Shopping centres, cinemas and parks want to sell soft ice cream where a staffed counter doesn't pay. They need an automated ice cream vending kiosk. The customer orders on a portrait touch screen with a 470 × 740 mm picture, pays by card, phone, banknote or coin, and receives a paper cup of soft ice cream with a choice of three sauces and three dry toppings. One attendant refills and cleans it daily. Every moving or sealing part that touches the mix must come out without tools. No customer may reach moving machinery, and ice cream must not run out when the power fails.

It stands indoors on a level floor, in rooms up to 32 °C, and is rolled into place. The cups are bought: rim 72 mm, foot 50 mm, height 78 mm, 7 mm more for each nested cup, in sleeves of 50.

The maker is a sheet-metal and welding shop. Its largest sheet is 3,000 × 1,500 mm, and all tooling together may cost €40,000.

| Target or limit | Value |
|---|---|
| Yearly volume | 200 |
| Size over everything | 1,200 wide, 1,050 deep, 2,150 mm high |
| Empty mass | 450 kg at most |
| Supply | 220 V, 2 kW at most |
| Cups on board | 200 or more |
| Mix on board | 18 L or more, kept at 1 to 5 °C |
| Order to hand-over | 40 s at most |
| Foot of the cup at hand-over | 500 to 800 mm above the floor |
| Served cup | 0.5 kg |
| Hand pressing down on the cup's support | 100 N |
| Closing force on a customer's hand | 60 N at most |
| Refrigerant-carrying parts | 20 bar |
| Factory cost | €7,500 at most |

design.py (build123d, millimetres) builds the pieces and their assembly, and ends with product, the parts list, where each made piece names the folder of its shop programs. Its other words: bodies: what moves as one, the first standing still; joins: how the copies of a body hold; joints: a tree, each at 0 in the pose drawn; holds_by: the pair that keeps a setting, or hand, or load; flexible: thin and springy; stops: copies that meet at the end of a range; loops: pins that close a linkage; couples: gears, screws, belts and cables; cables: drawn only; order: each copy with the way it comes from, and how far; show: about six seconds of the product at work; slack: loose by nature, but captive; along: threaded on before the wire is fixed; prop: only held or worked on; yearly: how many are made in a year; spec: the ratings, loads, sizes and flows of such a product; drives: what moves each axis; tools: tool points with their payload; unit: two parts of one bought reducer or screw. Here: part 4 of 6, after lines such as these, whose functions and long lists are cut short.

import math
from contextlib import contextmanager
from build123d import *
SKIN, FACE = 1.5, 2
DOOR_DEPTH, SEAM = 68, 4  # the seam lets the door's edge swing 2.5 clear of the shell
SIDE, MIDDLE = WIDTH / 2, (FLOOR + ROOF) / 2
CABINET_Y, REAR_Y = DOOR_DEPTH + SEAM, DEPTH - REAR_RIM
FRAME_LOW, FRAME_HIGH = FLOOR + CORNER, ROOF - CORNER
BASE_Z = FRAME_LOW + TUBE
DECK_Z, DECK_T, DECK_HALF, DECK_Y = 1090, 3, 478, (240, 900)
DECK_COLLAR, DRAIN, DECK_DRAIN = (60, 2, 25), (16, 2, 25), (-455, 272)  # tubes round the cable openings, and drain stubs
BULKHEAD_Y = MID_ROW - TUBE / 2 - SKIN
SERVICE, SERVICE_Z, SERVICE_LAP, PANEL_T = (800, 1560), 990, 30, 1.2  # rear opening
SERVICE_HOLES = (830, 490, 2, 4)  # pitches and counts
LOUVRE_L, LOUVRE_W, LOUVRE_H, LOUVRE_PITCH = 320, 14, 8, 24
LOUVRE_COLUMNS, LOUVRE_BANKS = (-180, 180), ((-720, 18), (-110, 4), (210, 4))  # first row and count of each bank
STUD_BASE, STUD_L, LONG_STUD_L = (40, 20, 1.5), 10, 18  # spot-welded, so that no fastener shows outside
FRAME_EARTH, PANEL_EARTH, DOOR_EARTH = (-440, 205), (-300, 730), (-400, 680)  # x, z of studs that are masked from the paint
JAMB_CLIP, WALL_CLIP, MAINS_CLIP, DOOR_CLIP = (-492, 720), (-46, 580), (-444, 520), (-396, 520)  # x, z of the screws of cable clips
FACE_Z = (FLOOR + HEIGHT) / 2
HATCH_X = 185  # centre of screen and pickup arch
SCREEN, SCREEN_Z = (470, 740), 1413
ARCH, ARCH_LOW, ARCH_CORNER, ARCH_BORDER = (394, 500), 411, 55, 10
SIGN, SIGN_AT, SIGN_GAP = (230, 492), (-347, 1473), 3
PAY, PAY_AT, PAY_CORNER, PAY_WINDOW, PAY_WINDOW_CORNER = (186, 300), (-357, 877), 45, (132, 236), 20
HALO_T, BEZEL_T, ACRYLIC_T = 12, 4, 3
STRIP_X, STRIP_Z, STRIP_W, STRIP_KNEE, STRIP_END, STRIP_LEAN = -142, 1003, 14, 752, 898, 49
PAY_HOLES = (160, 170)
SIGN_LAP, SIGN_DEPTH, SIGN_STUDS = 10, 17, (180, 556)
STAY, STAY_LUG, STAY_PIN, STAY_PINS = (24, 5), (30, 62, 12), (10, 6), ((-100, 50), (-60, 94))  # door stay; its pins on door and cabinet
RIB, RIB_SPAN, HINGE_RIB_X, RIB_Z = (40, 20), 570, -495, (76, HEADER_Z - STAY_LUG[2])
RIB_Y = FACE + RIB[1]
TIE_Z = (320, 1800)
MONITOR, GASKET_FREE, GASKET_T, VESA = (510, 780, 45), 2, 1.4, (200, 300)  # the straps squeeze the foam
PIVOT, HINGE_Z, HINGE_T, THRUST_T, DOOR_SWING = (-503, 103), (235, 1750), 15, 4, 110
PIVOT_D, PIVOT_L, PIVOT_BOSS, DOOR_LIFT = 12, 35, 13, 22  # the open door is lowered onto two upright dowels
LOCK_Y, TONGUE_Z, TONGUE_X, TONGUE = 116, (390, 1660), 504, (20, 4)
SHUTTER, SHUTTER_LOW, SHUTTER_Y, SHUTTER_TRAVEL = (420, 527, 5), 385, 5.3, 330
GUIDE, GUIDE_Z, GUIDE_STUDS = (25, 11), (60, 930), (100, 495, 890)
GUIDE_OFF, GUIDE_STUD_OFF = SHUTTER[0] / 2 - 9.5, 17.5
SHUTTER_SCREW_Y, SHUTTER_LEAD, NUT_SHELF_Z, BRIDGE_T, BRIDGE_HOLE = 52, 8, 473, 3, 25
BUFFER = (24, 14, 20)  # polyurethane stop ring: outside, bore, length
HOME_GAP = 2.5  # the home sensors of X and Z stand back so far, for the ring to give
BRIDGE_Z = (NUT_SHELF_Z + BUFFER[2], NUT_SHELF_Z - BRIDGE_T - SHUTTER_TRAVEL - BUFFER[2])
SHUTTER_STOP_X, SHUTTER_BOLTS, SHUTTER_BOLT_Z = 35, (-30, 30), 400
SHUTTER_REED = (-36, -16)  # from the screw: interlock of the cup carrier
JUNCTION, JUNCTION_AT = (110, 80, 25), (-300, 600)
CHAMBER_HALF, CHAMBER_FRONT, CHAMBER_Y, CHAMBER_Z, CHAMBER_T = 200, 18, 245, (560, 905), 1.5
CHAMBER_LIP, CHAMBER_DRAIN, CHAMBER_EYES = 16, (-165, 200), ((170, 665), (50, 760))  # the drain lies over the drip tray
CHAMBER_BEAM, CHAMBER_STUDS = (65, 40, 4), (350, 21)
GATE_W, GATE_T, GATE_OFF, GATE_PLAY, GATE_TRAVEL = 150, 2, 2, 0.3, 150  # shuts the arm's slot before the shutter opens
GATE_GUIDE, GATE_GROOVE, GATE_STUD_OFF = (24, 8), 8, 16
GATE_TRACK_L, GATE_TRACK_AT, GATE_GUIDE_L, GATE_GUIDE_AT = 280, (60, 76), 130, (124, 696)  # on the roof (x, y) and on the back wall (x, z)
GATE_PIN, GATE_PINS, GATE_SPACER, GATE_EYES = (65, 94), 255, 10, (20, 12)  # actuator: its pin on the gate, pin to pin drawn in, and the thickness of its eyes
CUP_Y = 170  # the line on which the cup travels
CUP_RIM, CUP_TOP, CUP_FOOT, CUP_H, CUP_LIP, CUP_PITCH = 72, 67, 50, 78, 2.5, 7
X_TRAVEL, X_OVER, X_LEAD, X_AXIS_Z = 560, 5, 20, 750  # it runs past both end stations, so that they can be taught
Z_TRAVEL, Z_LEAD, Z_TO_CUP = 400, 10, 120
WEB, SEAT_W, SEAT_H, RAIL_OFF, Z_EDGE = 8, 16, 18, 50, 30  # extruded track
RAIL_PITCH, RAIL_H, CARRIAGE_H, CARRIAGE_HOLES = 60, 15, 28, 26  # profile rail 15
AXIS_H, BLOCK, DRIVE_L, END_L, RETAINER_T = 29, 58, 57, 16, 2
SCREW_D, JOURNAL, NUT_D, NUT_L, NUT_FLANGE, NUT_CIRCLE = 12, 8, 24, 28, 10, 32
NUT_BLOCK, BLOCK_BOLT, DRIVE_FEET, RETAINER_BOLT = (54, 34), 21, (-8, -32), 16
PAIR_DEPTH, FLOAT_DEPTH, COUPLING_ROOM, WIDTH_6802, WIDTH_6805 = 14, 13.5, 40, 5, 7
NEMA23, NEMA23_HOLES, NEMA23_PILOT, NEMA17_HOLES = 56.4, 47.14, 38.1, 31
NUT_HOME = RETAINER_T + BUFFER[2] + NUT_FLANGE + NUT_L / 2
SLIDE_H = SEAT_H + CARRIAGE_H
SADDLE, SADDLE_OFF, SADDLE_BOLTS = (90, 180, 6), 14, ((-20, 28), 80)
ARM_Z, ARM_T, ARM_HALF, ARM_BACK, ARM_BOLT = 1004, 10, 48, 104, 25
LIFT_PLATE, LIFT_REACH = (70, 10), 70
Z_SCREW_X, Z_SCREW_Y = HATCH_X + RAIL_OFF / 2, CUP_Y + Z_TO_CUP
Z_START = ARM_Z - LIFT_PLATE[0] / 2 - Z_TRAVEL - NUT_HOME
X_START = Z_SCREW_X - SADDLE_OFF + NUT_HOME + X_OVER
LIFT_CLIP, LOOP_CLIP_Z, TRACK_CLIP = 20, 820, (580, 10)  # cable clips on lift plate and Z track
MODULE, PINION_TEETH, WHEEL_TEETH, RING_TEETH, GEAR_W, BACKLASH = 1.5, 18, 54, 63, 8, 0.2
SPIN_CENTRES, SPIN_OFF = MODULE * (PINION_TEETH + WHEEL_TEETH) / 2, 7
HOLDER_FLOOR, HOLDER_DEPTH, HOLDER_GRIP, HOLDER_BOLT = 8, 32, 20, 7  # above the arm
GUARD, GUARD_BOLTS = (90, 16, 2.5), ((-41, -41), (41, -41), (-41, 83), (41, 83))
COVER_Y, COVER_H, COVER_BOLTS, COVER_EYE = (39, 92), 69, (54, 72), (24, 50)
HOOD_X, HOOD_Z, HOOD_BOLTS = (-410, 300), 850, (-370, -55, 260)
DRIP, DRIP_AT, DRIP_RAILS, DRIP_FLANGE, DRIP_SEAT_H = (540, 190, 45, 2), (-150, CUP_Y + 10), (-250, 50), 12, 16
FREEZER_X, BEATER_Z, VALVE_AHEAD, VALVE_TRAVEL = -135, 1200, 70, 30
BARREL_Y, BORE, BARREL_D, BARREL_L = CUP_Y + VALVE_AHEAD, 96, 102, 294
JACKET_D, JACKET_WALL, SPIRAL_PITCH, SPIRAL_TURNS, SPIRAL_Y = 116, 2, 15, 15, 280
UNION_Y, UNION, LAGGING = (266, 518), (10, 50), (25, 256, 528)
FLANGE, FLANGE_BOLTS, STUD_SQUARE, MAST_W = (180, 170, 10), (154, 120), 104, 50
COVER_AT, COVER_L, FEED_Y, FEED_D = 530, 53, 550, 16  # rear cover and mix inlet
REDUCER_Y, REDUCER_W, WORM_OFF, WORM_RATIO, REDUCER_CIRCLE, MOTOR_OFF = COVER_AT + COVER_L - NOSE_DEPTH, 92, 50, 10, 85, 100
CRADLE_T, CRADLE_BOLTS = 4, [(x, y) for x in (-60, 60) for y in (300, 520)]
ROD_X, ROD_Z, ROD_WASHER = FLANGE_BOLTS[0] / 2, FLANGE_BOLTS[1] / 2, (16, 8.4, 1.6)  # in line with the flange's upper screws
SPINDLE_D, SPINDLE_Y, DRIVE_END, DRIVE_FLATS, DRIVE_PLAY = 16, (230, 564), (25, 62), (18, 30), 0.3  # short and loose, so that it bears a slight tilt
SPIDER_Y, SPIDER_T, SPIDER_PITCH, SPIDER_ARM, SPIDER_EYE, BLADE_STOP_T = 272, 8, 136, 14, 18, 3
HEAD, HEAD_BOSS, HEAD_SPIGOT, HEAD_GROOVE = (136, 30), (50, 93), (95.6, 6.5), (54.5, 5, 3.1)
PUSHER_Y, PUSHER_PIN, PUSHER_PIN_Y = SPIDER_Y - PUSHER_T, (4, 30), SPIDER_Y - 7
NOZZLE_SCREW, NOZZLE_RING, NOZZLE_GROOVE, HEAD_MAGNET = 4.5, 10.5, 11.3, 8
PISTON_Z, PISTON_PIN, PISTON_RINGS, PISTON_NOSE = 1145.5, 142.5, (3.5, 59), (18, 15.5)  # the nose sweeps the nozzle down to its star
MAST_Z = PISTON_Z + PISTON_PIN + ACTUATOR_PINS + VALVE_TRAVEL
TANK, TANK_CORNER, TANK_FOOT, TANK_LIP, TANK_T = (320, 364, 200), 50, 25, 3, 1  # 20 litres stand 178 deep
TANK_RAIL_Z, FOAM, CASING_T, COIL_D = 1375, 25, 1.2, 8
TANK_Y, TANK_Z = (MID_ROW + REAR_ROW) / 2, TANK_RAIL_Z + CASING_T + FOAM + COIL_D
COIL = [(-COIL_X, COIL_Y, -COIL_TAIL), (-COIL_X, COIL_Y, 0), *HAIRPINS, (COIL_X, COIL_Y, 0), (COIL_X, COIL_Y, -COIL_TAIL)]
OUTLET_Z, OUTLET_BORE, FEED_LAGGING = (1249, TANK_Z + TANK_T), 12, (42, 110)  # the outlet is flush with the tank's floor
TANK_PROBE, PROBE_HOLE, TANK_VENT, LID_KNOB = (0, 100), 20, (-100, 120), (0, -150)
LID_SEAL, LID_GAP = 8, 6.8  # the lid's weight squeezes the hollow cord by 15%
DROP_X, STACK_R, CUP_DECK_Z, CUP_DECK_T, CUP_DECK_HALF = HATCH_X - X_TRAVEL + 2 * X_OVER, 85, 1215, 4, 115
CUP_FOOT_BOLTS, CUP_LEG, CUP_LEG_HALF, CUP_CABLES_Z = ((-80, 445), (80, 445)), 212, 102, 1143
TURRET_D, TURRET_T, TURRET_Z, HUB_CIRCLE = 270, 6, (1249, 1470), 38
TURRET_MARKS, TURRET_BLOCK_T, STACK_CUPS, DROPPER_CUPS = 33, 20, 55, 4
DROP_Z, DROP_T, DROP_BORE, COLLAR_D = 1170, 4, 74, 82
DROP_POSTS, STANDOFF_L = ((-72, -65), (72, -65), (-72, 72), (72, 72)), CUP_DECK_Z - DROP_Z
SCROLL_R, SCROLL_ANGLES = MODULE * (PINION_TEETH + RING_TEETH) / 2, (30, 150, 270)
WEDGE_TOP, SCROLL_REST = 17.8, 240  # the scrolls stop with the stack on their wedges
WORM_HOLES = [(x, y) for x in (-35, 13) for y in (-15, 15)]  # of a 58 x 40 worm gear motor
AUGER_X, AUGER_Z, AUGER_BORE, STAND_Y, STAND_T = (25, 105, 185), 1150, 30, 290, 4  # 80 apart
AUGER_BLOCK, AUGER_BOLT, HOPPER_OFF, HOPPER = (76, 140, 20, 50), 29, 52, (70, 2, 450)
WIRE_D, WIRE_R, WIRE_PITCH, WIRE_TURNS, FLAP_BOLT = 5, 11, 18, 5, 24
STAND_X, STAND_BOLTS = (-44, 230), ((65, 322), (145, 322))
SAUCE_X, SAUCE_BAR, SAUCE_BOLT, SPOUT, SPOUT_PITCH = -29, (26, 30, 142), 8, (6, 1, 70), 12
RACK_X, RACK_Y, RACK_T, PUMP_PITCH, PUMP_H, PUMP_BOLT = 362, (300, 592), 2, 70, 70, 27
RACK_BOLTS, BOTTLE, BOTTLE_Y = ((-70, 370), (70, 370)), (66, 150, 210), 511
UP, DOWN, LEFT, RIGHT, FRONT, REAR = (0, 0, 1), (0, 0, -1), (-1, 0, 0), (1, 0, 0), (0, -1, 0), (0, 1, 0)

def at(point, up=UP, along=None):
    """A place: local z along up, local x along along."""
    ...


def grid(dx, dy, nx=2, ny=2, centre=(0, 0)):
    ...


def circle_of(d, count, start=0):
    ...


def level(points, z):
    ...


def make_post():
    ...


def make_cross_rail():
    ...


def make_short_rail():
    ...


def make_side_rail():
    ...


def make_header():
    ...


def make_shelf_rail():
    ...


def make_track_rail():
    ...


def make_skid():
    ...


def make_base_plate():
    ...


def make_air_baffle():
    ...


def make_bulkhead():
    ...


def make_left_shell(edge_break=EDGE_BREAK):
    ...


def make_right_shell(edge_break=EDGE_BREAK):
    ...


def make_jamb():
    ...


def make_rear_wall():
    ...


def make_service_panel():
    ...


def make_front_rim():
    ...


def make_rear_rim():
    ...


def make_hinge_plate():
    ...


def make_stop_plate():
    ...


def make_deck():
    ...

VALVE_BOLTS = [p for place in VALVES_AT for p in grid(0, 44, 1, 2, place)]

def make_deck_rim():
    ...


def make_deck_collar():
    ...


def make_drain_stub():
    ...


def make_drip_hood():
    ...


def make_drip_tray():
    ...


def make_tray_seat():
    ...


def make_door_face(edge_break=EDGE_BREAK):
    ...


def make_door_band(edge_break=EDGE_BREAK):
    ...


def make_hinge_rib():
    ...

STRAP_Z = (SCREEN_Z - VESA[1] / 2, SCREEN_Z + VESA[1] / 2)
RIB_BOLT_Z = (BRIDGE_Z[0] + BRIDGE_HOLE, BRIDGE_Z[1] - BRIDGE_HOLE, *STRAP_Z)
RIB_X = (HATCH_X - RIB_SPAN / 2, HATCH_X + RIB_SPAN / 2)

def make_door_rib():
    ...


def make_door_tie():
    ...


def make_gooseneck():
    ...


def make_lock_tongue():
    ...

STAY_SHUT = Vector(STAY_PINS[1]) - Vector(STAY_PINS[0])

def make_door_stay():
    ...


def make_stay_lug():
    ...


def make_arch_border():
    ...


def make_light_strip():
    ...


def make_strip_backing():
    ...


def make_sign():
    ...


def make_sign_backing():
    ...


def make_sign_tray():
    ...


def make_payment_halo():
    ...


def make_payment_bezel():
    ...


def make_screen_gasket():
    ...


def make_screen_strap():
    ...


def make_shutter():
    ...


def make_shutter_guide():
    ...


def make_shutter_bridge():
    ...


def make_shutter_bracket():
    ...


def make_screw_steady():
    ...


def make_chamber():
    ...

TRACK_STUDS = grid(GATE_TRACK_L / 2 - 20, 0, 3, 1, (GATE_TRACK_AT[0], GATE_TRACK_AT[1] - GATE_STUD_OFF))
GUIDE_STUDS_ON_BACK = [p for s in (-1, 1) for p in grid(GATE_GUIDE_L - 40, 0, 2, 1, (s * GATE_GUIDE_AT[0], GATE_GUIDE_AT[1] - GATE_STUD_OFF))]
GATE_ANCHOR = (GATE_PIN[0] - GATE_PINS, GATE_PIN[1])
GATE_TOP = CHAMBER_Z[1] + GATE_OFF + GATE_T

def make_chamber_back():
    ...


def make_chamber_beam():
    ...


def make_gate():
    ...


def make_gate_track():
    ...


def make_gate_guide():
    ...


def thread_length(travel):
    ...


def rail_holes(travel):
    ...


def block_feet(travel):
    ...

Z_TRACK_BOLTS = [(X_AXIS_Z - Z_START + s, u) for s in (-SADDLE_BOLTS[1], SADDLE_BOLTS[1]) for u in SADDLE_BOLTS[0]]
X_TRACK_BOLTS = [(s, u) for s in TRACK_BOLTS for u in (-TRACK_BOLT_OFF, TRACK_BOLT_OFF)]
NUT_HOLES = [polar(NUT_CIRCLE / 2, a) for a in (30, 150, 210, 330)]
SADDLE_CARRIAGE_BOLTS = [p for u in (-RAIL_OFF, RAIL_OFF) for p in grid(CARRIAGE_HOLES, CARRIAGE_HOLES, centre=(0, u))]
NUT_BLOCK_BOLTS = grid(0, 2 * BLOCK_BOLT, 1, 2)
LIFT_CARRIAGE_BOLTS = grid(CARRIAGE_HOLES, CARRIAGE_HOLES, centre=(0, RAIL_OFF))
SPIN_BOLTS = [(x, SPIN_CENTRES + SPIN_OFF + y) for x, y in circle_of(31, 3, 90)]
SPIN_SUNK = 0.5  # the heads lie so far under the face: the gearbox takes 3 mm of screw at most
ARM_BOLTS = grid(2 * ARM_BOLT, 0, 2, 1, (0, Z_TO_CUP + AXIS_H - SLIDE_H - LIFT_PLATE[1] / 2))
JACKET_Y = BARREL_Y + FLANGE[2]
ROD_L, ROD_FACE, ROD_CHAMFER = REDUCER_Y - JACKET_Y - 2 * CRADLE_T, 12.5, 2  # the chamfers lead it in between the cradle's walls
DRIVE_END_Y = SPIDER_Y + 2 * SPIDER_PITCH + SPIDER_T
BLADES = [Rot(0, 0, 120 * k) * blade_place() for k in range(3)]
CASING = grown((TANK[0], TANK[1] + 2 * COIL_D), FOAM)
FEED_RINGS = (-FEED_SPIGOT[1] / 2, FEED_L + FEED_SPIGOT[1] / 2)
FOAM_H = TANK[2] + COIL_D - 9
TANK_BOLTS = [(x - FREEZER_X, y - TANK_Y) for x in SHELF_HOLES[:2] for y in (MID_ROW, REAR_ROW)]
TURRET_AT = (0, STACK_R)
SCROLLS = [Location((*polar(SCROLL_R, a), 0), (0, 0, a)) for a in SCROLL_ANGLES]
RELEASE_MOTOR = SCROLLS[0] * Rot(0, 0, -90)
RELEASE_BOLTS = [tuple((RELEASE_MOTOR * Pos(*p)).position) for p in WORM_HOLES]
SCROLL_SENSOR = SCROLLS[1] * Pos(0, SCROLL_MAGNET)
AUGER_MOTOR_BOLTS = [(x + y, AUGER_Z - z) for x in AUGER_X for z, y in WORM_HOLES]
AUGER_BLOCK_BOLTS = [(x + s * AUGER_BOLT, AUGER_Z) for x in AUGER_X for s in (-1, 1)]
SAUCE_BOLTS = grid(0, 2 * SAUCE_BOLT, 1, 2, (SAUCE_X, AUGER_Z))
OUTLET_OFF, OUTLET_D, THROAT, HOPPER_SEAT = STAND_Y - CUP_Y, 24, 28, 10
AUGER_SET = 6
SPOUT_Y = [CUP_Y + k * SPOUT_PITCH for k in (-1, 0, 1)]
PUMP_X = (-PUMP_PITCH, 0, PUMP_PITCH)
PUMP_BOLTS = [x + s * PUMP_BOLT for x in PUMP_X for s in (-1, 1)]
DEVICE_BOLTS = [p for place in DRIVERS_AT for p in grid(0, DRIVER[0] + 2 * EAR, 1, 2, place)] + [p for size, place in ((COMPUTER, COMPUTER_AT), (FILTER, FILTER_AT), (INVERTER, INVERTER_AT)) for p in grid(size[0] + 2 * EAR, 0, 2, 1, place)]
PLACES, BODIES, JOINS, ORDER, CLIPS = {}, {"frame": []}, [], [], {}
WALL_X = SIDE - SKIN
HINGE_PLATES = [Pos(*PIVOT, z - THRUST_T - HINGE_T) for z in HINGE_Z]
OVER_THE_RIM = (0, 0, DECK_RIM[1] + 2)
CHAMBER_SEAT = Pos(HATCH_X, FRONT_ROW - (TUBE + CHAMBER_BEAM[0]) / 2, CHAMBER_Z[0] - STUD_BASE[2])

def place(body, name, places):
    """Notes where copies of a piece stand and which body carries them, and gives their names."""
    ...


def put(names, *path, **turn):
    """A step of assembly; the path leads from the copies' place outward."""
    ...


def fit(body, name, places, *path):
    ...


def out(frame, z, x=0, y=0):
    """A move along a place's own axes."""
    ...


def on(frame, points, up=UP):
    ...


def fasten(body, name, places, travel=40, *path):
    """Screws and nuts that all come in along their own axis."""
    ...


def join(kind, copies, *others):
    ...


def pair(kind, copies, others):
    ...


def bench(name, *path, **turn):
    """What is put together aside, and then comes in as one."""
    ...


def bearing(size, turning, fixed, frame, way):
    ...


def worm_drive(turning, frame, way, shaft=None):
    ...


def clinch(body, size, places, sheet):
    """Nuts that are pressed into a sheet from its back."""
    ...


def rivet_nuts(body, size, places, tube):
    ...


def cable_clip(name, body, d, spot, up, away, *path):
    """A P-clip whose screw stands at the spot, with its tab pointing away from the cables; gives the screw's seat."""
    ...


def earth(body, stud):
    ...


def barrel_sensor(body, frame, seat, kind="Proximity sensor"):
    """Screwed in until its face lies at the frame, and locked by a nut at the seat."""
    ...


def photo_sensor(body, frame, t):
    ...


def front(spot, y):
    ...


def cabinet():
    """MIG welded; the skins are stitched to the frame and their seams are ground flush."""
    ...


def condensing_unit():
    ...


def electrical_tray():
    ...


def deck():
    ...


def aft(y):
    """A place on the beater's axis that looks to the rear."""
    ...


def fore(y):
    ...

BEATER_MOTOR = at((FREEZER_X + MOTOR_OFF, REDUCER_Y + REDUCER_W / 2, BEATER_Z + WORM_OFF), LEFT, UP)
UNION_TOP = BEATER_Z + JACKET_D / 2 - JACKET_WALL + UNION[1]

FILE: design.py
def freezer():
    with bench("freezer", OVER_THE_RIM, (0, -800, 0)):
        cradle = fit("frame", "Cradle", Pos(FREEZER_X, 0, DECK_Z))
        clinch("frame", 6, on(Pos(FREEZER_X, 0, DECK_Z), level(CRADLE_BOLTS, CRADLE_T)), cradle)
        put(place("frame", "Reducer", fore(REDUCER_Y)) + place("beater", "Reducer wheel", fore(REDUCER_Y)) + place("beater rotor", "Reducer worm", BEATER_MOTOR), (0, 60, 0))
        fasten("frame", "Hexagon screw M8x16", on(fore(REDUCER_Y - CRADLE_T), level(circle_of(REDUCER_CIRCLE, 4, 45), 0)))  # drawn tight once the cover's nose has centred the reducer
        with bench("cylinder", (0, -16, 0), (0, 0, 220)):  # TIG welded; the seam between barrel and cover is leak-tested before the jacket hides it
            barrel = fit("frame", "Barrel", aft(BARREL_Y))
            cover = fit("frame", "Rear cover", aft(COVER_AT), (0, 40, 0))
            join("weld", cover + fit("frame", "Jacket spiral", aft(SPIRAL_Y), (0, -300, 0)), barrel)
            jacket = fit("frame", "Jacket", aft(JACKET_Y), (0, -320, 0))
            flange = fit("frame", "Front flange", fore(JACKET_Y), (0, -40, 0))
            join("weld", jacket, cover, flange)
            join("weld", flange, barrel)
            unions = fit("frame", "Union", [Pos(FREEZER_X, y, UNION_TOP - UNION[1]) for y in UNION_Y], (0, 0, 30))
            join("weld", unions, jacket)
            join("press", fit("frame", "Inlet bush", Pos(FREEZER_X, FEED_Y, OUTLET_Z[0]), (0, 0, 30)), cover)
            join("glue", fit("frame", "Barrel probe", at((FREEZER_X - JACKET_D / 2, FEED_Y, BEATER_Z), LEFT), (-30, 0, 0)), cover)
        flange_bolts = lambda y, z, way: [at((FREEZER_X + s * ROD_X, y, BEATER_Z + z), way) for s in (-1, 1)]
        fasten("frame", "Screw M8x25", flange_bolts(BARREL_Y, -ROD_Z, FRONT))
        fasten("frame", "Flange nut M8", flange_bolts(JACKET_Y + CRADLE_T, -ROD_Z, REAR))
        middle = (FREEZER_X, sum(LAGGING[1:]) / 2, BEATER_Z)
        join("glue", fit("frame", "Lagging", at(middle, REAR), (120, 0, 0)) + fit("frame", "Lagging", at(middle, FRONT, LEFT), (-120, 0, 0)), jacket)
        for side, ear in zip(("left", "right"), flange_bolts(REDUCER_Y, ROD_Z, REAR)):
            with bench(side + " tie rod", (0, 0, 60)):
                fit("frame", "Tie rod", ear * Pos(0, 0, -CRADLE_T - ROD_L))
                fasten("frame", "Washer M8", [ear])
                fasten("frame", "Hexagon screw M8x16", [ear * Pos(0, 0, ROD_WASHER[2])])
        fasten("frame", "Screw M8x25", flange_bolts(BARREL_Y, ROD_Z, FRONT))
        join("solder", fit("frame", "Expansion valve", at((FREEZER_X, UNION_Y[0], UNION_TOP), DOWN), (0, 0, 40)), unions[:1])
        fasten("frame", "Head stud", on(fore(JACKET_Y - 1), level(grid(STUD_SQUARE, STUD_SQUARE), 50)))
        join("glue", fit("frame", "Reed switch", fore(BARREL_Y) * Pos(-HEAD[0] / 2 - 11, 0), (0, -30, 0)), flange)
    for row in (CRADLE_BOLTS[::2], CRADLE_BOLTS[1::2]):
        fasten("frame", "Screw M6x12", on(Pos(FREEZER_X, 0, DECK_Z - DECK_T), level(row, 0), DOWN), 70)
    put(place("frame", "Beater motor", BEATER_MOTOR) + place("beater rotor", "Beater motor shaft", BEATER_MOTOR), (80, 0, 0), (0, 400, 0))
    for spot in on(BEATER_MOTOR, level(circle_of(100, 4, 45), 10)):
        fasten("frame", "Hexagon screw M6x20", [spot], 22, (0, 0, 40 if spot.position.Z > BEATER_MOTOR.position.Z else -40), (0, 400, 0))
    join("clamp", fit("frame", "Valve bulb", Pos(FREEZER_X, UNION_Y[1], UNION_TOP), (0, 0, 100), (0, 450, 0)), unions[1:])


def tank():
    centre = Pos(FREEZER_X, TANK_Y, 0)
    floor, lip = TANK_RAIL_Z + CASING_T, TANK_Z + TANK[2] + TANK_T
    with bench("tank", (0, 0, 135), (0, 560, 0)):
        casing = fit("frame", "Tank casing", centre * Pos(0, 0, TANK_RAIL_Z))
        for y, way in ((-CASING[1] / 2, -40), (CASING[1] / 2 + CASING_T, 40)):
            join("weld", fit("frame", "Casing end", centre * at((0, y, floor), FRONT), (0, way, 0)), casing)
        fit("frame", "Probe grommet", centre * at((*TANK_PROBE, TANK_RAIL_Z), DOWN), (0, 0, -30))
        join("glue", fit("frame", "Floor foam", centre * Pos(0, 0, floor), (0, 0, 250)), casing)
        wall = floor + FOAM + FOAM_H / 2
        join("glue", fit("frame", "Side foam", [centre * at((s * TANK[0] / 2, 0, wall), way) for s, way in ((-1, LEFT), (1, RIGHT))], (0, 0, 240)), casing)
        pair("glue", fit("frame", "End foam", [centre * at((0, s * (TANK[1] / 2 + COIL_D), wall), way) for s, way in ((-1, FRONT), (1, REAR))], (0, 0, 240)), ["Casing end-1", "Casing end-2"])
        with bench("tank liner", (0, 0, 380)):
            liner = fit("frame", "Mix tank", centre * Pos(0, 0, TANK_Z))
            outlet = fit("frame", "Outlet tube", Pos(FREEZER_X, FEED_Y, OUTLET_Z[0]), (0, 0, -30))
            join("weld", liner, outlet, fit("frame", "Tank probe", centre * at((*TANK_PROBE, TANK_Z), DOWN), (0, 0, -200)))  # ground flush inside
            coil = fit("frame", "Tank coil", centre * Pos(0, 0, TANK_Z - COIL_D / 2), (0, 0, -180))
            join("solder", coil, liner)
        join("glue", liner, casing)  # food-grade silicone under the lip
        join("glue", fit("frame", "Feed lagging", Pos(FREEZER_X, FEED_Y, TANK_RAIL_Z - FEED_LAGGING[1]), (0, 0, -140)), casing)
        seal = fit("frame", "Lid seal", centre * Pos(0, 0, lip), (0, 0, 30))
        join("glue", seal, liner)
    for row in (TANK_BOLTS[::2], TANK_BOLTS[1::2]):
        fasten("frame", "Screw M6x16", on(centre, level(row, floor)), 300)
    for name, tail in (("Capillary", COIL[0]), ("Pressure regulator", COIL[-1])):
        join("solder", fit("frame", name, PLACES["Tank coil"][0] * Pos(*tail), (0, 0, -12), (0, 200, 0)), coil)
    with bench("feed tube", (0, 0, 230)):
        feed = fit("frame", "Feed tube", Pos(FREEZER_X, FEED_Y, OUTLET_Z[1]))
        for z in FEED_RINGS:
            fit("frame", "Feed O-ring", Pos(FREEZER_X, FEED_Y, OUTLET_Z[1] + z), (0, 0, math.copysign(12, z)))
    join("rests", feed, outlet)
    with bench("tank lid", (0, 0, 110), (0, -900, 0)):
        under = centre * Pos(0, 0, lip + LID_GAP)
        lid = fit("frame", "Tank lid", under)
        fit("frame", "Breather", under * Pos(*TANK_VENT, CASING_T), (0, 0, 20))  # lets in the air that the feed tube takes down
        fit("frame", "Hexagon screw M8x12", under * at((*LID_KNOB, 0), DOWN), (0, 0, -30))
        fasten("frame", "Lid knob", [under * Pos(*LID_KNOB, CASING_T)])
    join("rests", lid, seal)


def beater_and_head():
    spiders_y = [SPIDER_Y + k * SPIDER_PITCH for k in range(3)]
    with bench("beater", (0, -620, 0)):
        spindle = fit("beater", "Beater spindle", aft(SPINDLE_Y[0]))
        join("weld", fasten("beater", "Cross pin", on(aft(PUSHER_PIN_Y), [(-PUSHER_PIN[1] / 2, 0, 0)], RIGHT), 70), spindle)  # sealed all round and polished
        spiders = fit("beater", "Spider", aft(spiders_y[0]), (0, 320, 0))
        for y, next_y in zip(spiders_y, spiders_y[1:]):
            flight = fit("beater", "Flight", aft(y + SPIDER_T / 2), (0, 320, 0))
            spiders += fit("beater", "Spider", aft(next_y), (0, 200, 0))
            join("weld", flight, spiders[-2:])
        join("weld", spiders, spindle)
        end = fit("beater", "Drive end", aft(DRIVE_END_Y), (0, 40, 0))
        join("weld", end + fit("beater", "Blade stop", aft(DRIVE_END_Y), (0, 80, 0)), spiders[-1:])
        join("press", fit("beater", "Shaft seal", aft(DRIVE_END_Y + BLADE_STOP_T), (0, 80, 0)), end)
        for k, blade in enumerate(BLADES, 1):
            fit(f"blade {k}", "Scraper blade", aft(spiders_y[1] + SPIDER_T / 2) * blade, (0, -300, 0))
    fit("beater", "End pusher", aft(PUSHER_Y) * Rot(0, 0, 180), (0, -60, 0))  # its vanes keep the blades in; it comes off by hand, and the head keeps it in
    head, valve = fore(BARREL_Y), Pos(FREEZER_X, CUP_Y, PISTON_Z)
    with bench("head", (0, -260, 0)):
        fit("frame", "Dispensing head", head)
        fit("frame", "Head O-ring", head * Pos(0, 0, HEAD_GROOVE[2] / 2), (0, 20, 0))
        outlet = Pos(FREEZER_X, CUP_Y, BEATER_Z - HEAD[0] / 2)
        with bench("nozzle", (0, 0, -40)):
            fit("frame", "Nozzle", outlet)
            fit("frame", "Nozzle O-ring", outlet * Pos(0, 0, NOZZLE_RING), (0, 0, 20))
        fasten("frame", "Thumb screw", [outlet * at((0, -NOZZLE_GROOVE - 12, NOZZLE_SCREW), FRONT)])
        fasten("frame", "Head magnet", [head * at((-HEAD[0] / 2, 0, HEAD_MAGNET), LEFT)], 20)
        with bench("piston", (0, 0, 130)):
            fit("valve", "Piston", valve)
            for z in PISTON_RINGS[::-1]:
                fit("valve", "Piston O-ring", valve * Pos(0, 0, z), (0, 0, -z - 10))
    fasten("frame", "Hand nut", on(head, level(grid(STUD_SQUARE, STUD_SQUARE), HEAD[1])))
    actuator = at((FREEZER_X, CUP_Y, MAST_Z), DOWN)
    put(place("frame", "Valve actuator", actuator) + place("valve", "Actuator rod", actuator * at((0, 0, VALVE_TRAVEL), UP, REAR)), (0, -200, 0))
    fit("frame", "Actuator post", at((FREEZER_X, BARREL_Y, MAST_Z), FRONT), (0, 0, 60))
    fasten("frame", "Screw M8x25", [at((FREEZER_X, JACKET_Y, MAST_Z), REAR)], 30, (0, 0, 60))
    fasten("frame", "Screw M6x35", [at((FREEZER_X, CUP_Y - 10, MAST_Z), FRONT)])
    join("snap", fasten("valve", "Detent pin", [valve * at((16, 0, PISTON_PIN), RIGHT)], 50), ["Piston-1"])


CUP_DECK, DROPPER = Pos(DROP_X, CUP_Y, CUP_DECK_Z), Pos(DROP_X, CUP_Y, DROP_Z)
TURRET = CUP_DECK * at((*TURRET_AT, 0), UP, FRONT)


def cup_unit():
    hub_z, floor = CUP_DECK_T + TURRET_BLOCK_T, CUP_DECK_T + CUP_H - CUP_LIP
    tubes, disc_z = circle_of(2 * STACK_R, 4), TURRET_Z[0] - CUP_DECK_Z
    with bench("cup unit", OVER_THE_RIM, (20, 0, 0), (0, -520, 0)):
        fit("frame", "Cup deck", CUP_DECK)
        fit("frame", "Cup deck grommet", front((DROP_X, CUP_CABLES_Z), CUP_Y + CUP_LEG - CUP_DECK_T / 2), (0, -30, 0))
        shaft = worm_drive("turret", TURRET, (0, 0, -30))
        with bench("turret bearing", (0, 0, 30)):
            seat = fit("frame", "Turret block", TURRET * Pos(0, 0, CUP_DECK_T))
            inners, outers = zip(*[bearing(6802, "turret", "frame", TURRET * Pos(0, 0, z), (0, 0, way)) for z, way in ((hub_z - WIDTH_6802, 30), (CUP_DECK_T, -30))])
            join("press", seat, *outers)
        fit("frame", "Washer M4", on(TURRET, level(WORM_HOLES, hub_z)), (0, 0, 10))
        fasten("frame", "Button screw M4x30", on(TURRET, level(WORM_HOLES, hub_z + 0.8)))
        join("glue", fit("turret", "Turret hub", TURRET * Pos(0, 0, hub_z), (0, 0, 30)), *inners, shaft)  # a retaining compound that lets go under a puller
        barrel_sensor("frame", CUP_DECK * at((TURRET_MARKS, STACK_R, disc_z - 3), DOWN), disc_z - 3, "Hall sensor")
        fasten("frame", "Standoff M4x45", on(CUP_DECK, level(DROP_POSTS, 0), DOWN))
        with bench("dropper", (0, 0, -80)):
            fit("frame", "Dropper plate", DROPPER)
            shaft = worm_drive("release", DROPPER * RELEASE_MOTOR * Pos(0, 0, -DROP_T), (0, 0, -30), DROPPER * SCROLLS[0] * Pos(0, 0, -DROP_T))
            fasten("frame", "Countersunk screw M4x8", on(DROPPER, RELEASE_BOLTS))
            fit("frame", "Dropper collar", DROPPER, (0, 0, 30))
            fit("ring", "Ring gear", DROPPER * Rot(0, 0, SCROLL_ANGLES[0]), (0, 0, 30))
            join("glue", fit("release", "Drive scroll", DROPPER * SCROLLS[0], (0, 0, 40)), shaft)
            with bench("marked scroll", (0, 0, 40)):
                marked = fit("idler 1", "Idler scroll", DROPPER * SCROLLS[1])
                join("glue", fit("idler 1", "Magnet", DROPPER * SCROLL_SENSOR * Pos(0, 0, GEAR_W + 0.5), (0, 0, -20)), marked)
            fit("idler 2", "Idler scroll", DROPPER * SCROLLS[2], (0, 0, 40))
            fasten("frame", "Scroll pivot", [DROPPER * s for s in SCROLLS[1:]], 50)
            fasten("frame", "Nylon nut M6", [DROPPER * s * at((0, 0, -DROP_T), DOWN) for s in SCROLLS[1:]])
            barrel_sensor("frame", DROPPER * SCROLL_SENSOR * at((0, 0, GEAR_W - 1), DOWN), GEAR_W - 1 + DROP_T, "Hall sensor")
        fasten("frame", "Screw M4x12", on(DROPPER, level(DROP_POSTS, -DROP_T), DOWN))
        fit("frame", "Waiting cups", DROPPER * Pos(0, 0, WEDGE_TOP), (0, 0, 140))
        with bench("marked disc", (0, 0, 30)):
            discs = fit("turret", "Turret disc", TURRET * Pos(0, 0, disc_z))
            join("glue", fit("turret", "Magnet", on(TURRET, level(circle_of(2 * TURRET_MARKS, 4), disc_z)), (0, 0, -20)), discs)
        fasten("turret", "Screw M4x12", on(TURRET, level(circle_of(HUB_CIRCLE, 4, 45), disc_z + TURRET_T)), 20)
        magazines = fit("turret", "Cup tube", on(TURRET, level(tubes, disc_z)), (0, 0, 60))
        join("glue", magazines, discs, fit("turret", "Turret disc", TURRET * Pos(0, 0, TURRET_Z[1] - CUP_DECK_Z), (0, 0, 100)))
        fit("turret", "Cup stack", on(TURRET, level(tubes[1:], floor)), (0, 0, 520))
    fasten("frame", "Screw M6x12", on(Pos(DROP_X, 0, DECK_Z + CUP_DECK_T), level(CUP_FOOT_BOLTS, 0)))

def toppings():
    blocks = [Pos(x, STAND_Y, AUGER_Z) for x in AUGER_X]
    upright = lambda points, y, up: [at((x, y, z), up) for x, z in points]
    with bench("topping unit", OVER_THE_RIM, (0, -400, 0)):
        fit("frame", "Topping stand", Pos(0, STAND_Y, DECK_Z))
        axes = [at((x, STAND_Y, AUGER_Z), FRONT, DOWN) for x in AUGER_X]
        for k, axis in enumerate(axes):
            worm_drive(f"auger {k + 1}", axis * Pos(0, 0, -STAND_T), (0, 60, 0))
        fasten("frame", "Countersunk screw M4x8", upright(AUGER_MOTOR_BOLTS, STAND_Y, FRONT))
        for k, axis in enumerate(axes):
            with bench(f"auger {k + 1}", (0, -40, 0)):
                hub = fit(f"auger {k + 1}", "Auger hub", axis)
                join("weld", fit(f"auger {k + 1}", "Auger wire", axis * Pos(0, 0, 16.1 + WIRE_D / 2), (0, -30, 0)), hub)
            fasten(f"auger {k + 1}", "Set screw M4x10", on(axis, [(13, 0, AUGER_SET)], RIGHT), 15)
        bodies = fit("frame", "Auger block", blocks, (0, -140, 0))
        fasten("frame", "Screw M5x16", upright(AUGER_BLOCK_BOLTS, STAND_Y + STAND_T, REAR), 60)
        outlets = [at((x, CUP_Y, AUGER_Z - AUGER_BLOCK[2]), DOWN) for x in AUGER_X]
        fit("frame", "Outlet flap", outlets, (0, 0, -20))
        fasten("frame", "Tapping screw 2.9x9.5", [p for outlet in outlets for p in on(outlet, level(grid(2 * FLAP_BOLT, 0, 2, 1), 1))])
        hoppers = fit("frame", "Hopper", [b * Pos(0, -HOPPER_OFF, AUGER_BLOCK[3] - HOPPER_SEAT) for b in blocks], (0, 0, 120))
        pair("rests", hoppers, bodies)
        pair("rests", fit("frame", "Hopper lid", [b * Pos(0, -HOPPER_OFF, AUGER_BLOCK[3] - HOPPER_SEAT + HOPPER[2]) for b in blocks], (0, 0, 30)), hoppers)
        fit("frame", "Sauce bar", Pos(SAUCE_X, STAND_Y, AUGER_Z), (0, -150, 0))
        fasten("frame", "Screw M4x16", upright(SAUCE_BOLTS, STAND_Y + STAND_T, REAR), 60)
        fit("frame", "Sauce spout", [Pos(SAUCE_X, y, AUGER_Z - SPOUT[2] / 2) for y in SPOUT_Y], (0, 0, -80))
        fasten("frame", "Set screw M4x10", [at((SAUCE_X - SAUCE_BAR[0] / 2, y, AUGER_Z), LEFT) for y in SPOUT_Y], 15)
    fasten("frame", "Screw M6x12", on(Pos(), level(STAND_BOLTS, DECK_Z + STAND_T)))
    pumps = [at((RACK_X + x, RACK_Y[0], DECK_Z + PUMP_H), FRONT) for x in PUMP_X]
    with bench("sauce unit", OVER_THE_RIM, (0, -600, 0)):
        rack = fit("frame", "Sauce rack", Pos(RACK_X, 0, DECK_Z))
        clinch("frame", 4, [at((RACK_X + x, RACK_Y[0] + RACK_T, DECK_Z + PUMP_H), REAR) for x in PUMP_BOLTS], rack)
        fit("frame", "Sauce pump", pumps, (0, -70, 0))
        fasten("frame", "Screw M4x8", [p for pump in pumps for p in on(pump, level(grid(2 * PUMP_BOLT, 0, 2, 1), 3))])
    fasten("frame", "Screw M6x10", on(Pos(RACK_X, 0, DECK_Z + RACK_T), level(RACK_BOLTS, 0)), 300)
    join("rests", fit("frame", "Sauce bottle", [Pos(RACK_X + x, BOTTLE_Y, DECK_Z + RACK_T) for x in PUMP_X], (0, 0, 300), (0, -600, 0)), rack)


X_TRACK = at((X_START, BULKHEAD_Y - WEB, X_AXIS_Z), FRONT, LEFT)
Z_TRACK = at((Z_SCREW_X, Z_SCREW_Y + AXIS_H, Z_START), FRONT, UP)
SCREW_IN_TRACK = at((0, 0, AXIS_H), RIGHT)
ARM = Pos(HATCH_X, CUP_Y, ARM_Z)


def screw_axis(axis, track_frame, travel, nut_at, seats, fixed, moving):
    """Ball screw, bearings, motor and rails on a track; the nut block's middle stands at nut_at."""
    screw, turning, end = track_frame * SCREW_IN_TRACK, axis.lower() + " screw", thread_length(travel)
    spot = lambda s: screw * Pos(0, 0, s)
    near, far, nut_frame = out(screw, -70), out(screw, 70), spot(nut_at - NUT_L / 2)
    spindle = put(place(turning, axis + " ball screw", screw) + place(moving, axis + " ball nut", nut_frame))[:1]
    fit(moving, "Nut block", nut_frame, out(screw, end + 30))
    fasten(moving, "Screw M4x16", on(nut_frame, level(NUT_HOLES, -NUT_FLANGE), DOWN))
    buffer = fit(fixed, "Buffer ring", spot(RETAINER_T), near)
    join("glue", buffer, fit(fixed, "Bearing retainer", screw, near))
    for s in (-7, -14):
        bearing(608, turning, fixed, spot(s), near)
    fasten(turning, "Bearing lock nut", [spot(-14) * at((0, 0, 0), DOWN)])
    fit(fixed, "Drive block", screw, near)
    fasten(fixed, "Screw M3x8", on(screw, level(grid(2 * RETAINER_BOLT, 0, 2, 1), RETAINER_T)), 10)
    buffer = fit(fixed, "Buffer ring", spot(end - BUFFER[2]), far)
    join("glue", buffer, fit(fixed, "End block", spot(end), far))
    join("press", bearing(608, turning, fixed, spot(end + 3), far)[0], spindle)
    fit(turning, "Circlip", spot(end + 10.05), far)
    barrel_sensor(fixed, screw * Pos(BLOCK_BOLT, 0, end - BUFFER[2] + HOME_GAP), BUFFER[2] - HOME_GAP + END_L)
    coupling = fit(turning, "Coupling", screw, near)
    motor = spot(-DRIVE_L)
    shaft = place(turning, axis + " motor shaft", motor)
    put(place(fixed, axis + " motor", motor) + shaft, near)
    join("clamp", coupling, spindle, shaft)
    fasten(fixed, "Screw M5x14", on(motor, level(grid(NEMA23_HOLES, NEMA23_HOLES), -5), DOWN), 70)
    fit(fixed, axis + " track", track_frame, out(track_frame, -60))
    fasten(fixed, "Countersunk screw M5x16", on(track_frame, level(block_feet(travel), -WEB), DOWN))
    fit(fixed, axis + " rail", on(track_frame, [(0, u, SEAT_H) for u in seats]), out(track_frame, 50))
    fasten(fixed, "Screw M4x16", on(track_frame, [(s, u, SEAT_H + RAIL_H - 5.3) for s in rail_holes(travel) for u in seats]))
    fit(moving, axis + " carriage", on(track_frame, [(nut_at, u, SEAT_H) for u in seats]), out(screw, end + 60))
    return track_frame * Pos(nut_at, 0, SLIDE_H)


def cup_carrier():
    with bench("X axis", (0, -400, 0)):
        saddle = screw_axis("X", X_TRACK, X_TRAVEL, NUT_HOME + X_OVER, (-RAIL_OFF, RAIL_OFF), "frame", "carriage")
        fit("carriage", "Saddle", saddle, (0, -30, 0))
        fasten("carriage", "Countersunk screw M4x10", on(saddle, level(SADDLE_CARRIAGE_BOLTS, SADDLE[2])))
        fasten("carriage", "Countersunk screw M5x16", on(saddle, level(NUT_BLOCK_BOLTS, SADDLE[2])))
    fasten("frame", "Screw M6x25", on(X_TRACK, level(X_TRACK_BOLTS, 0)), 70)
    hood = Pos(0, BULKHEAD_Y, HOOD_Z)
    fit("frame", "Drip hood", hood, (0, -400, 0))
    fasten("frame", "Tapping screw 4.2x9.5", on(hood, [(x, -1, 20) for x in HOOD_BOLTS], FRONT), 70)
    with bench("Z axis", (0, -12, 0), (-330, 0, 0), (0, -360, 0)):
        plate = screw_axis("Z", Z_TRACK, Z_TRAVEL, NUT_HOME + Z_TRAVEL, (RAIL_OFF,), "carriage", "lift")
        fit("lift", "Lift plate", plate, (0, -30, 0))
        fasten("lift", "Screw M4x14", on(plate, level(LIFT_CARRIAGE_BOLTS, LIFT_PLATE[1])))
        fasten("lift", "Screw M5x20", on(plate, level(NUT_BLOCK_BOLTS, LIFT_PLATE[1])))
        edge, web = Z_SCREW_X + Z_EDGE, Z_SCREW_Y + AXIS_H
        fasten("lift", "Screw M4x8", cable_clip("lift", "lift", 10, (edge, web - SLIDE_H - LIFT_PLATE[1] / 2, ARM_Z - LIFT_PLATE[0] / 2 + LIFT_CLIP), RIGHT, FRONT))
        fasten("carriage", "Standoff M4x45", [at((edge, web + WEB / 2, LOOP_CLIP_Z), RIGHT, UP)])
        fasten("carriage", "Screw M4x8", cable_clip("loop", "carriage", 10, (edge + STANDOFF_L, web + WEB / 2, LOOP_CLIP_Z), RIGHT, REAR))
        fasten("carriage", "Screw M4x8", cable_clip("track", "carriage", 16, (Z_SCREW_X - TRACK_CLIP[1], web + WEB, TRACK_CLIP[0]), REAR, LEFT))
        top, gears = ARM * Pos(0, 0, ARM_T), ARM * Pos(0, 0, -GEAR_W - 2)
        with bench("arm", (0, 0, 40)):
            arm = fit("lift", "Arm", ARM)
            inner, outer = bearing(6805, "holder", "lift", top * Pos(0, 0, -WIDTH_6805), (0, 0, 30))
            join("press", outer, arm)
            mesh = Pos(0, SPIN_CENTRES) * Rot(0, 0, 180 / PINION_TEETH)
            shaft = place("pinion", "Spin motor shaft", top * mesh * at((0, 0, 0), DOWN))
            put(place("lift", "Spin motor", top * at((0, SPIN_CENTRES, 0), DOWN)) + shaft, (0, 0, 40))
            fasten("lift", "Countersunk screw M3x12", on(ARM, level(SPIN_BOLTS, SPIN_SUNK), DOWN))
            join("press", fit("pinion", "Spin pinion", gears * mesh, (0, 0, -30)), shaft)
            fit("holder", "Spin wheel", gears, (0, 0, -30))
            fit("holder", "Cup holder", top, (0, 0, 40))
            fasten("holder", "Countersunk screw M4x25", on(top, level(circle_of(2 * HOLDER_BOLT, 2), HOLDER_FLOOR)), 60)
            fit("lift", "Gear guard", ARM * Pos(0, 0, -GUARD[1]), (0, 0, -30))
            fasten("lift", "Screw M4x25", on(ARM, level(GUARD_BOLTS, -GUARD[1]), DOWN))
            with bench("motor cover", (0, 0, 90)):
                fit("lift", "Motor cover", top)
                photo_sensor("lift", top * at((COVER_EYE[0], COVER_Y[0] + 1, COVER_EYE[1] - 4), FRONT), 1)
            for s, way in ((-1, LEFT), (1, RIGHT)):
                fasten("lift", "Button screw M3x6", on(ARM, [(s * (ARM_HALF + 1), y, ARM_T / 2) for y in COVER_BOLTS], way))
        fasten("lift", "Screw M5x20", on(top, level(ARM_BOLTS, 0)))
        join("rests", fit("holder", "Cup", top * Pos(0, 0, HOLDER_FLOOR + CUP_H - CUP_LIP), (0, 0, 60)), ["Cup holder-1"])
    fasten("carriage", "Screw M5x14", on(Z_TRACK, level(Z_TRACK_BOLTS, 0)), 70)
    join("rests", fit("frame", "Drip tray", Pos(*DRIP_AT, BASE_Z + SKIN), (0, 0, 30), (0, -300, 0)), ["Tray seat-1"])


def pickup_chamber():
    base, middle, (floor, roof), t = Pos(HATCH_X, 0, CHAMBER_Z[0]), Pos(HATCH_X, 0, 0), CHAMBER_Z, CHAMBER_T
    feet, gate = grid(*CHAMBER_STUDS), Pos(HATCH_X + GATE_TRAVEL, 0, GATE_TOP)
    on_roof = lambda z: on(middle, level(TRACK_STUDS, z))
    on_back = lambda y: on(middle, [(x, y, z) for x, z in GUIDE_STUDS_ON_BACK], REAR)
    seats = [middle * Pos(*GATE_ANCHOR, roof), gate * Pos(*GATE_PIN)]
    with bench("chamber", (0, 0, 28), (0, -300, 0)):
        chamber = fit("frame", "Chamber", base)
        join("weld", chamber, fit("frame", "Drain stub", base * Pos(*CHAMBER_DRAIN, t - DRAIN[2]), (0, 0, -30)), fasten("frame", "Stainless weld stud", on(CHAMBER_SEAT, level(feet, STUD_BASE[2]), DOWN)))
        with bench("chamber back", (0, 260, 0)):
            back = fit("frame", "Chamber back", base)
            join("press", back, fasten("frame", "Clinch stud M4", on_roof(roof - t), -20), fasten("frame", "Clinch stud M4", on_back(CHAMBER_Y - t), -20), fasten("frame", "Clinch stud M6", [seats[0] * Pos(0, 0, -t)], -45))
        join("weld", chamber, back)
        for y, z in CHAMBER_EYES:
            photo_sensor("frame", middle * at((CHAMBER_HALF + t, y, z), LEFT), t)
        fit("frame", "Gate track", middle * at((*GATE_TRACK_AT, roof), LEFT, FRONT), (0, 0, 30))
        fasten("frame", "Nylon nut M4", on_roof(roof + GATE_GUIDE[1]))
        fit("frame", "Gate guide", [middle * at((s * GATE_GUIDE_AT[0], CHAMBER_Y, GATE_GUIDE_AT[1]), RIGHT, DOWN) for s in (-1, 1)], (0, 30, 0))
        fasten("frame", "Nylon nut M4", on_back(CHAMBER_Y + GATE_GUIDE[1]))
        with bench("gate", (GATE_W, 0, 0)):
            join("press", fit("gate", "Gate", gate), fasten("gate", "Clinch stud M6", [seats[1] * Pos(0, 0, -GATE_T)], -45))
        for body, seat in zip(("frame", "gate"), seats):
            fit(body, "Spacer", seat, (0, 0, 45))
        actuator = seats[0] * at((0, 0, GATE_SPACER + GATE_EYES[0] / 2), RIGHT)
        put(place("frame", "Gate actuator", actuator) + place("gate", "Gate actuator rod", actuator * Pos(0, 0, GATE_TRAVEL)), (0, 0, 45))
        for body, seat, eye in zip(("frame", "gate"), seats, GATE_EYES):
            fasten(body, "Nylon nut M6", [seat * Pos(0, 0, GATE_SPACER + eye)])
    fasten("frame", "Flange nut M4", on(CHAMBER_SEAT, level(feet, -CHAMBER_BEAM[2]), DOWN), 60)


SHUTTER_SCREW = Pos(HATCH_X, SHUTTER_SCREW_Y, 0)
STAY_Z = RIB_Z[1] - STAY_PIN[1]


def door_frame():
    face = fit("door", "Door face", at((0, FACE, FACE_Z), FRONT))
    join("weld", face, fasten("door", "Weld stud", [at((x, FACE, z), REAR) for x, z in (*SIGN_STUD_SPOTS, DOOR_EARTH, DOOR_CLIP)]))
    join("weld", face, fasten("door", "Long weld stud", [at((x, FACE, z), REAR, UP) for x, z in GUIDE_STUD_SPOTS]))
    bands = fit("door", "Door band", Pos(0, 0, MIDDLE), (0, 90, 0)) + fit("door", "Door band", at((0, 0, MIDDLE), DOWN, LEFT), (0, 90, 0))
    rib_y = FACE + RIB[1] / 2
    hinge = fit("door", "Hinge rib", Pos(HINGE_RIB_X, rib_y, FRAME_LOW), (0, 90, 0))
    ribs = fit("door", "Door rib", [Pos(x, rib_y, RIB_Z[0]) for x in RIB_X], (0, 90, 0))
    for rib, x in zip(ribs, RIB_X):
        rivet_nuts("door", 5, [at((x, RIB_Y, z), REAR) for z in RIB_BOLT_Z], rib)
    join("weld", bands + hinge + ribs, face)
    join("weld", bands[:1], bands[1:])
    join("weld", fit("door", "Door tie", [at((HINGE_RIB_X - RIB[0] / 2, RIB_Y + RIB[1] / 2, z), RIGHT, UP) for z in TIE_Z], (0, 70, 0)), hinge, ribs[:1])
    join("weld", fit("door", "Gooseneck", [Pos(*PIVOT, z) for z in HINGE_Z], (0, 70, 0)), hinge)
    join("weld", fit("door", "Lock tongue", [Pos(TONGUE_X, 0, z) for z in TONGUE_Z], (0, 70, 0)), ribs[1:])
    join("weld", fit("door", "Stay lug", Pos(*STAY_PINS[0], RIB_Z[1]), (0, 70, 0)), ribs[:1], face)
    join("glue", fit("door", "Front rim", at((0, 0, FACE_Z), FRONT), (0, -30, 0)), face)
    join("glue", fit("door", "Door magnet", at((WALL_X, DOOR_DEPTH - 12, MIDDLE), LEFT), (-12, 0, 0), (0, 40, 0)), bands[:1])
    earth("door", at((DOOR_EARTH[0], FACE, DOOR_EARTH[1]), REAR))
    fasten("door", "Nylon nut M4", cable_clip("door", "door", 16, (DOOR_CLIP[0], STUD_Y, DOOR_CLIP[1]), REAR, RIGHT))
    return face


STUD_Y = FACE + STUD_BASE[2]
SIGN_STUD_SPOTS = grid(*SIGN_STUDS, centre=SIGN_AT)
GUIDE_STUD_SPOTS = [(HATCH_X + s * (GUIDE_OFF + GUIDE_STUD_OFF), z) for s in (-1, 1) for z in GUIDE_STUDS]


def door_lights(face):
    """Acrylic goes onto steel with foam tape, and onto acrylic with solvent cement."""
    inward, outward, behind = (0, 90, 0), (0, -30, 0), FACE + ACRYLIC_T
    join("glue", fit("door", "Arch border", front((HATCH_X, ARCH_LOW), 0), outward), face)
    backings = []
    for half, way, shift in (("upper", FRONT, -200), ("lower", REAR, 280)):  # each slides in under a tie
        with bench(half + " strip light", (0, 8, 0), (0, 0, shift), inward):
            backings += fit("door", "Strip backing", at((STRIP_X, FACE + ACRYLIC_T / 2, STRIP_Z), way))
            join("glue", backings[-1:], fit("door", "LED tape", at((STRIP_X, behind + 1, STRIP_Z), way), inward))
    join("glue", backings + fit("door", "Light strip", front((STRIP_X, STRIP_Z), 0), outward), face)
    join("glue", fit("door", "Junction box", at((JUNCTION_AT[0], FACE, JUNCTION_AT[1]), REAR), inward), face)
    backing = fit("door", "Sign backing", front(SIGN_AT, behind), inward)
    join("glue", backing, face, fit("door", "Sign", front(SIGN_AT, FACE), outward))
    with bench("light box", (0, 17.5, 0), (40, 0, 0), inward):
        join("glue", fit("door", "Sign tray", front(SIGN_AT, STUD_Y)), fit("door", "LED panel", front(SIGN_AT, STUD_Y + SIGN_DEPTH), outward))
    fasten("door", "Flange nut M4", [at((x, STUD_Y + 1, z), REAR) for x, z in SIGN_STUD_SPOTS], 80)
    with bench("payment bezel", outward):
        join("glue", fit("door", "Payment halo", front(PAY_AT, 0)), fit("door", "Payment bezel", front(PAY_AT, -HALO_T), outward))
    put(place("door", "Payment terminal", front(PAY_AT, FACE)) + place("door", "Payment display", front(PAY_AT, FACE + 2.5)), inward)
    fasten("door", "Screw M4x14", [at((x, FACE + 2, z), REAR) for x, z in grid(*PAY_HOLES, centre=PAY_AT)], 80)


def shutter_drive():
    middle = sum(GUIDE_Z) / 2
    fit("door", "Shutter guide", [Pos(HATCH_X + GUIDE_OFF, STUD_Y, middle), at((HATCH_X - GUIDE_OFF, STUD_Y, middle), DOWN, LEFT)], (0, 90, 0))
    fasten("door", "Flange nut M4", [at((x, STUD_Y + GUIDE[1], z), REAR) for x, z in GUIDE_STUD_SPOTS], 80)
    shelf, back = SHUTTER_SCREW * Pos(0, 0, NUT_SHELF_Z), SHUTTER_Y + SHUTTER[2]
    with bench("shutter", (0, 0, 560), (0, 90, 0)):
        pane = fit("shutter", "Shutter", front((HATCH_X, SHUTTER_LOW), back))
        join("glue", fit("shutter", "Soft edge", front((HATCH_X, SHUTTER_LOW + SHUTTER[1] + 4), back), (0, 0, 20)), pane)
        bracket = fit("shutter", "Shutter bracket", shelf, (0, 30, 0))
        clinch("shutter", 4, [at((HATCH_X + x, back + BRIDGE_T, SHUTTER_BOLT_Z), REAR) for x in SHUTTER_BOLTS], bracket)
        fasten("shutter", "Button screw M4x10", [front((HATCH_X + x, SHUTTER_BOLT_Z), SHUTTER_Y) for x in SHUTTER_BOLTS])
        fit("shutter", "Shutter nut", shelf, (0, 0, 30))
        fasten("shutter", "Screw M3x8", on(shelf, level(circle_of(16, 2), 3.5)))
        join("glue", fit("shutter", "Shutter magnet", shelf * at((*SHUTTER_REED, 0), UP, REAR), (0, 0, 15)), bracket)
    upper, lower = SHUTTER_SCREW * Pos(0, 0, BRIDGE_Z[0]), SHUTTER_SCREW * at((0, 0, BRIDGE_Z[1]), DOWN, LEFT)
    for frame, name, path in ((lower, "lower bridge", [(0, 90, 0)]), (upper, "upper bridge", [(0, 0, 420), (0, 90, 0)])):
        with bench(name, *path):
            bridge = fit("door", "Shutter bridge", frame)
            join("glue", fit("door", "Buffer ring", frame * Pos(SHUTTER_STOP_X, 0, -BUFFER[2]), out(frame, -30)), bridge)
            barrel_sensor("door", frame * Pos(-SHUTTER_STOP_X, 0, 1.5 - BUFFER[2]), BUFFER[2] - 1.5 + BRIDGE_T)
            if frame is lower:
                fit("door", "Screw steady", frame * Pos(0, 0, BRIDGE_T), out(frame, 30))
            else:
                join("glue", fit("door", "Reed switch", frame * at((*SHUTTER_REED, 0), DOWN, REAR), (0, 0, -30)), bridge)
                motor = frame * at((0, 0, BRIDGE_T), DOWN)
                put(place("door", "Shutter motor", motor) + place("shutter screw", "Shutter screw", motor), (0, 0, 420))
            fasten("door", "Screw M3x10" if frame is lower else "Screw M3x6", on(frame, level(grid(NEMA17_HOLES, NEMA17_HOLES), 0), DOWN))
        fasten("door", "Screw M5x14", on(frame, [(s * RIB_SPAN / 2, RIB_Y + BRIDGE_T - SHUTTER_SCREW_Y, BRIDGE_HOLE) for s in (-1, 1)], REAR), 80)


def door():
    """The door is hung while it stands open at a right angle, and its stay is screwed on from the rear after it is shut."""
    fit("frame", "Thrust washer", [p * Pos(0, 0, HINGE_T) for p in HINGE_PLATES], (0, 0, 30))
    with bench("door", (0, 0, DOOR_LIFT), (0, -200, 0), turn={"at": (*PIVOT, HINGE_Z[0]), "axis": DOWN, "angle": 90}):
        face = door_frame()
        door_lights(face)
        shutter_drive()
        screen, seat = (HATCH_X, SCREEN_Z), FACE + GASKET_T
        join("glue", fit("door", "Screen gasket", front(screen, FACE + GASKET_FREE), (0, 90, 0)), face)
        with bench("monitor", (0, 90, 0)):
            put(place("door", "Monitor", front(screen, seat)) + place("door", "Touchscreen", front(screen, seat + 3)))
            fit("door", "Screen strap", [Pos(HATCH_X, 0, z) for z in STRAP_Z], (0, 50, 0))
            fasten("door", "Screw M6x10", [at((x, seat + MONITOR[2] + 2, z), REAR) for x, z in grid(*VESA, centre=screen)])
        fasten("door", "Screw M5x14", [at((x, RIB_Y + 2, z), REAR) for x in RIB_X for z in STRAP_Z], 80)
    fit("stay", "Door stay", at((*STAY_PINS[0], STAY_Z), UP, tuple(STAY_SHUT)), (0, 0, -15), (-30, 20, 0), (0, 0, -115), (0, 880, 0))
    for body, spot in zip(("door", "frame"), STAY_PINS):
        fasten(body, "Stay pin", [at((*spot, RIB_Z[1]), DOWN)], 25, (0, 30, 0), (0, 0, -115), (0, 880, 0))


def service_panel():
    panel, stud = at((0, REAR_Y, SERVICE_Z), REAR, LEFT), front(PANEL_EARTH, REAR_Y)
    with bench("service panel", (0, 40, 0)):
        sheet = fit("frame", "Service panel", panel)
        join("weld", sheet, fasten("frame", "Weld stud", [stud]))
        earth("frame", stud)
        for name, (first, count) in zip(("Rear insect screen", "Upper insect screen", "Upper insect screen"), LOUVRE_BANKS):
            join("glue", fit("frame", name, panel * Pos(0, first + (count - 1) * LOUVRE_PITCH / 2, -2), (0, -20, 0)), sheet)
    fasten("frame", "Button screw M5x8", on(panel, level(grid(*SERVICE_HOLES), PANEL_T)))


for stage in (cabinet, condensing_unit, electrical_tray, deck, cup_unit, freezer, tank, beater_and_head, toppings, cup_carrier, pickup_chamber, door, service_panel):
    stage()


def copies(name, piece):
    return [spot * piece for spot in PLACES[name]]


if __name__ == "__main__":
    assembly = Compound(children=[
        *copies("Post", make_post()),  # Post
        *copies("Cross rail", make_cross_rail()),  # Cross rail
        *copies("Shelf rail", make_shelf_rail()),  # Shelf rail
        *copies("Track rail", make_track_rail()),  # Track rail
        *copies("Short rail", make_short_rail()),  # Short rail
        *copies("Side rail", make_side_rail()),  # Side rail
        *copies("Header", make_header()),  # Header
        *copies("Skid", make_skid()),  # Skid
        *copies("Base plate", make_base_plate()),  # Base plate
        *copies("Air baffle", make_air_baffle()),  # Air baffle
        *copies("Bulkhead", make_bulkhead()),  # Bulkhead
        *copies("Left shell", make_left_shell()),  # Left shell
        *copies("Right shell", make_right_shell()),  # Right shell
        *copies("Hinge plate", make_hinge_plate()),  # Hinge plate
        *copies("Stay lug", make_stay_lug()),  # Stay lug
        *copies("Door stay", make_door_stay()),  # Door stay
        *copies("Stop plate", make_stop_plate()),  # Stop plate
        *copies("Jamb", make_jamb()),  # Jamb
        *copies("Rear wall", make_rear_wall()),  # Rear wall
        *copies("Service panel", make_service_panel()),  # Service panel
        *copies("Rear rim", make_rear_rim()),  # Rear rim
        *copies("Deck", make_deck()),  # Deck
        *copies("Deck rim", make_deck_rim()),  # Deck rim
        *copies("Deck collar", make_deck_collar()),  # Deck collar
        *copies("Drain stub", make_drain_stub()),  # Drain stub
        *copies("Drip hood", make_drip_hood()),  # Drip hood
        *copies("Drip tray", make_drip_tray()),  # Drip tray
        *copies("Tray seat", make_tray_seat()),  # Tray seat
        *copies("Door face", make_door_face()),  # Door face
        *copies("Door band", make_door_band()),  # Door band
        *copies("Hinge rib", make_hinge_rib()),  # Hinge rib
        *copies("Door rib", make_door_rib()),  # Door rib
        *copies("Door tie", make_door_tie()),  # Door tie
        *copies("Gooseneck", make_gooseneck()),  # Gooseneck
        *copies("Lock tongue", make_lock_tongue()),  # Lock tongue
        *copies("Front rim", make_front_rim()),  # Front rim
        *copies("Arch border", make_arch_border()),  # Arch border
        *copies("Light strip", make_light_strip()),  # Light strip
        *copies("Strip backing", make_strip_backing()),  # Strip backing
        *copies("Sign", make_sign()),  # Sign
        *copies("Sign backing", make_sign_backing()),  # Sign backing
        *copies("Sign tray", make_sign_tray()),  # Sign tray
        *copies("Payment halo", make_payment_halo()),  # Payment halo
        *copies("Payment bezel", make_payment_bezel()),  # Payment bezel
        *copies("Screen gasket", make_screen_gasket()),  # Screen gasket
        *copies("Screen strap", make_screen_strap()),  # Screen strap
        *copies("Shutter", make_shutter()),  # Shutter
        *copies("Shutter guide", make_shutter_guide()),  # Shutter guide
        *copies("Shutter bridge", make_shutter_bridge()),  # Shutter bridge
        *copies("Shutter bracket", make_shutter_bracket()),  # Shutter bracket
        *copies("Screw steady", make_screw_steady()),  # Screw steady
        *copies("Chamber", make_chamber()),  # Chamber
        *copies("Chamber back", make_chamber_back()),  # Chamber back
        *copies("Chamber beam", make_chamber_beam()),  # Chamber beam
        *copies("Gate", make_gate()),  # Gate
        *copies("Gate track", make_gate_track()),  # Gate track
        *copies("Gate guide", make_gate_guide()),  # Gate guide
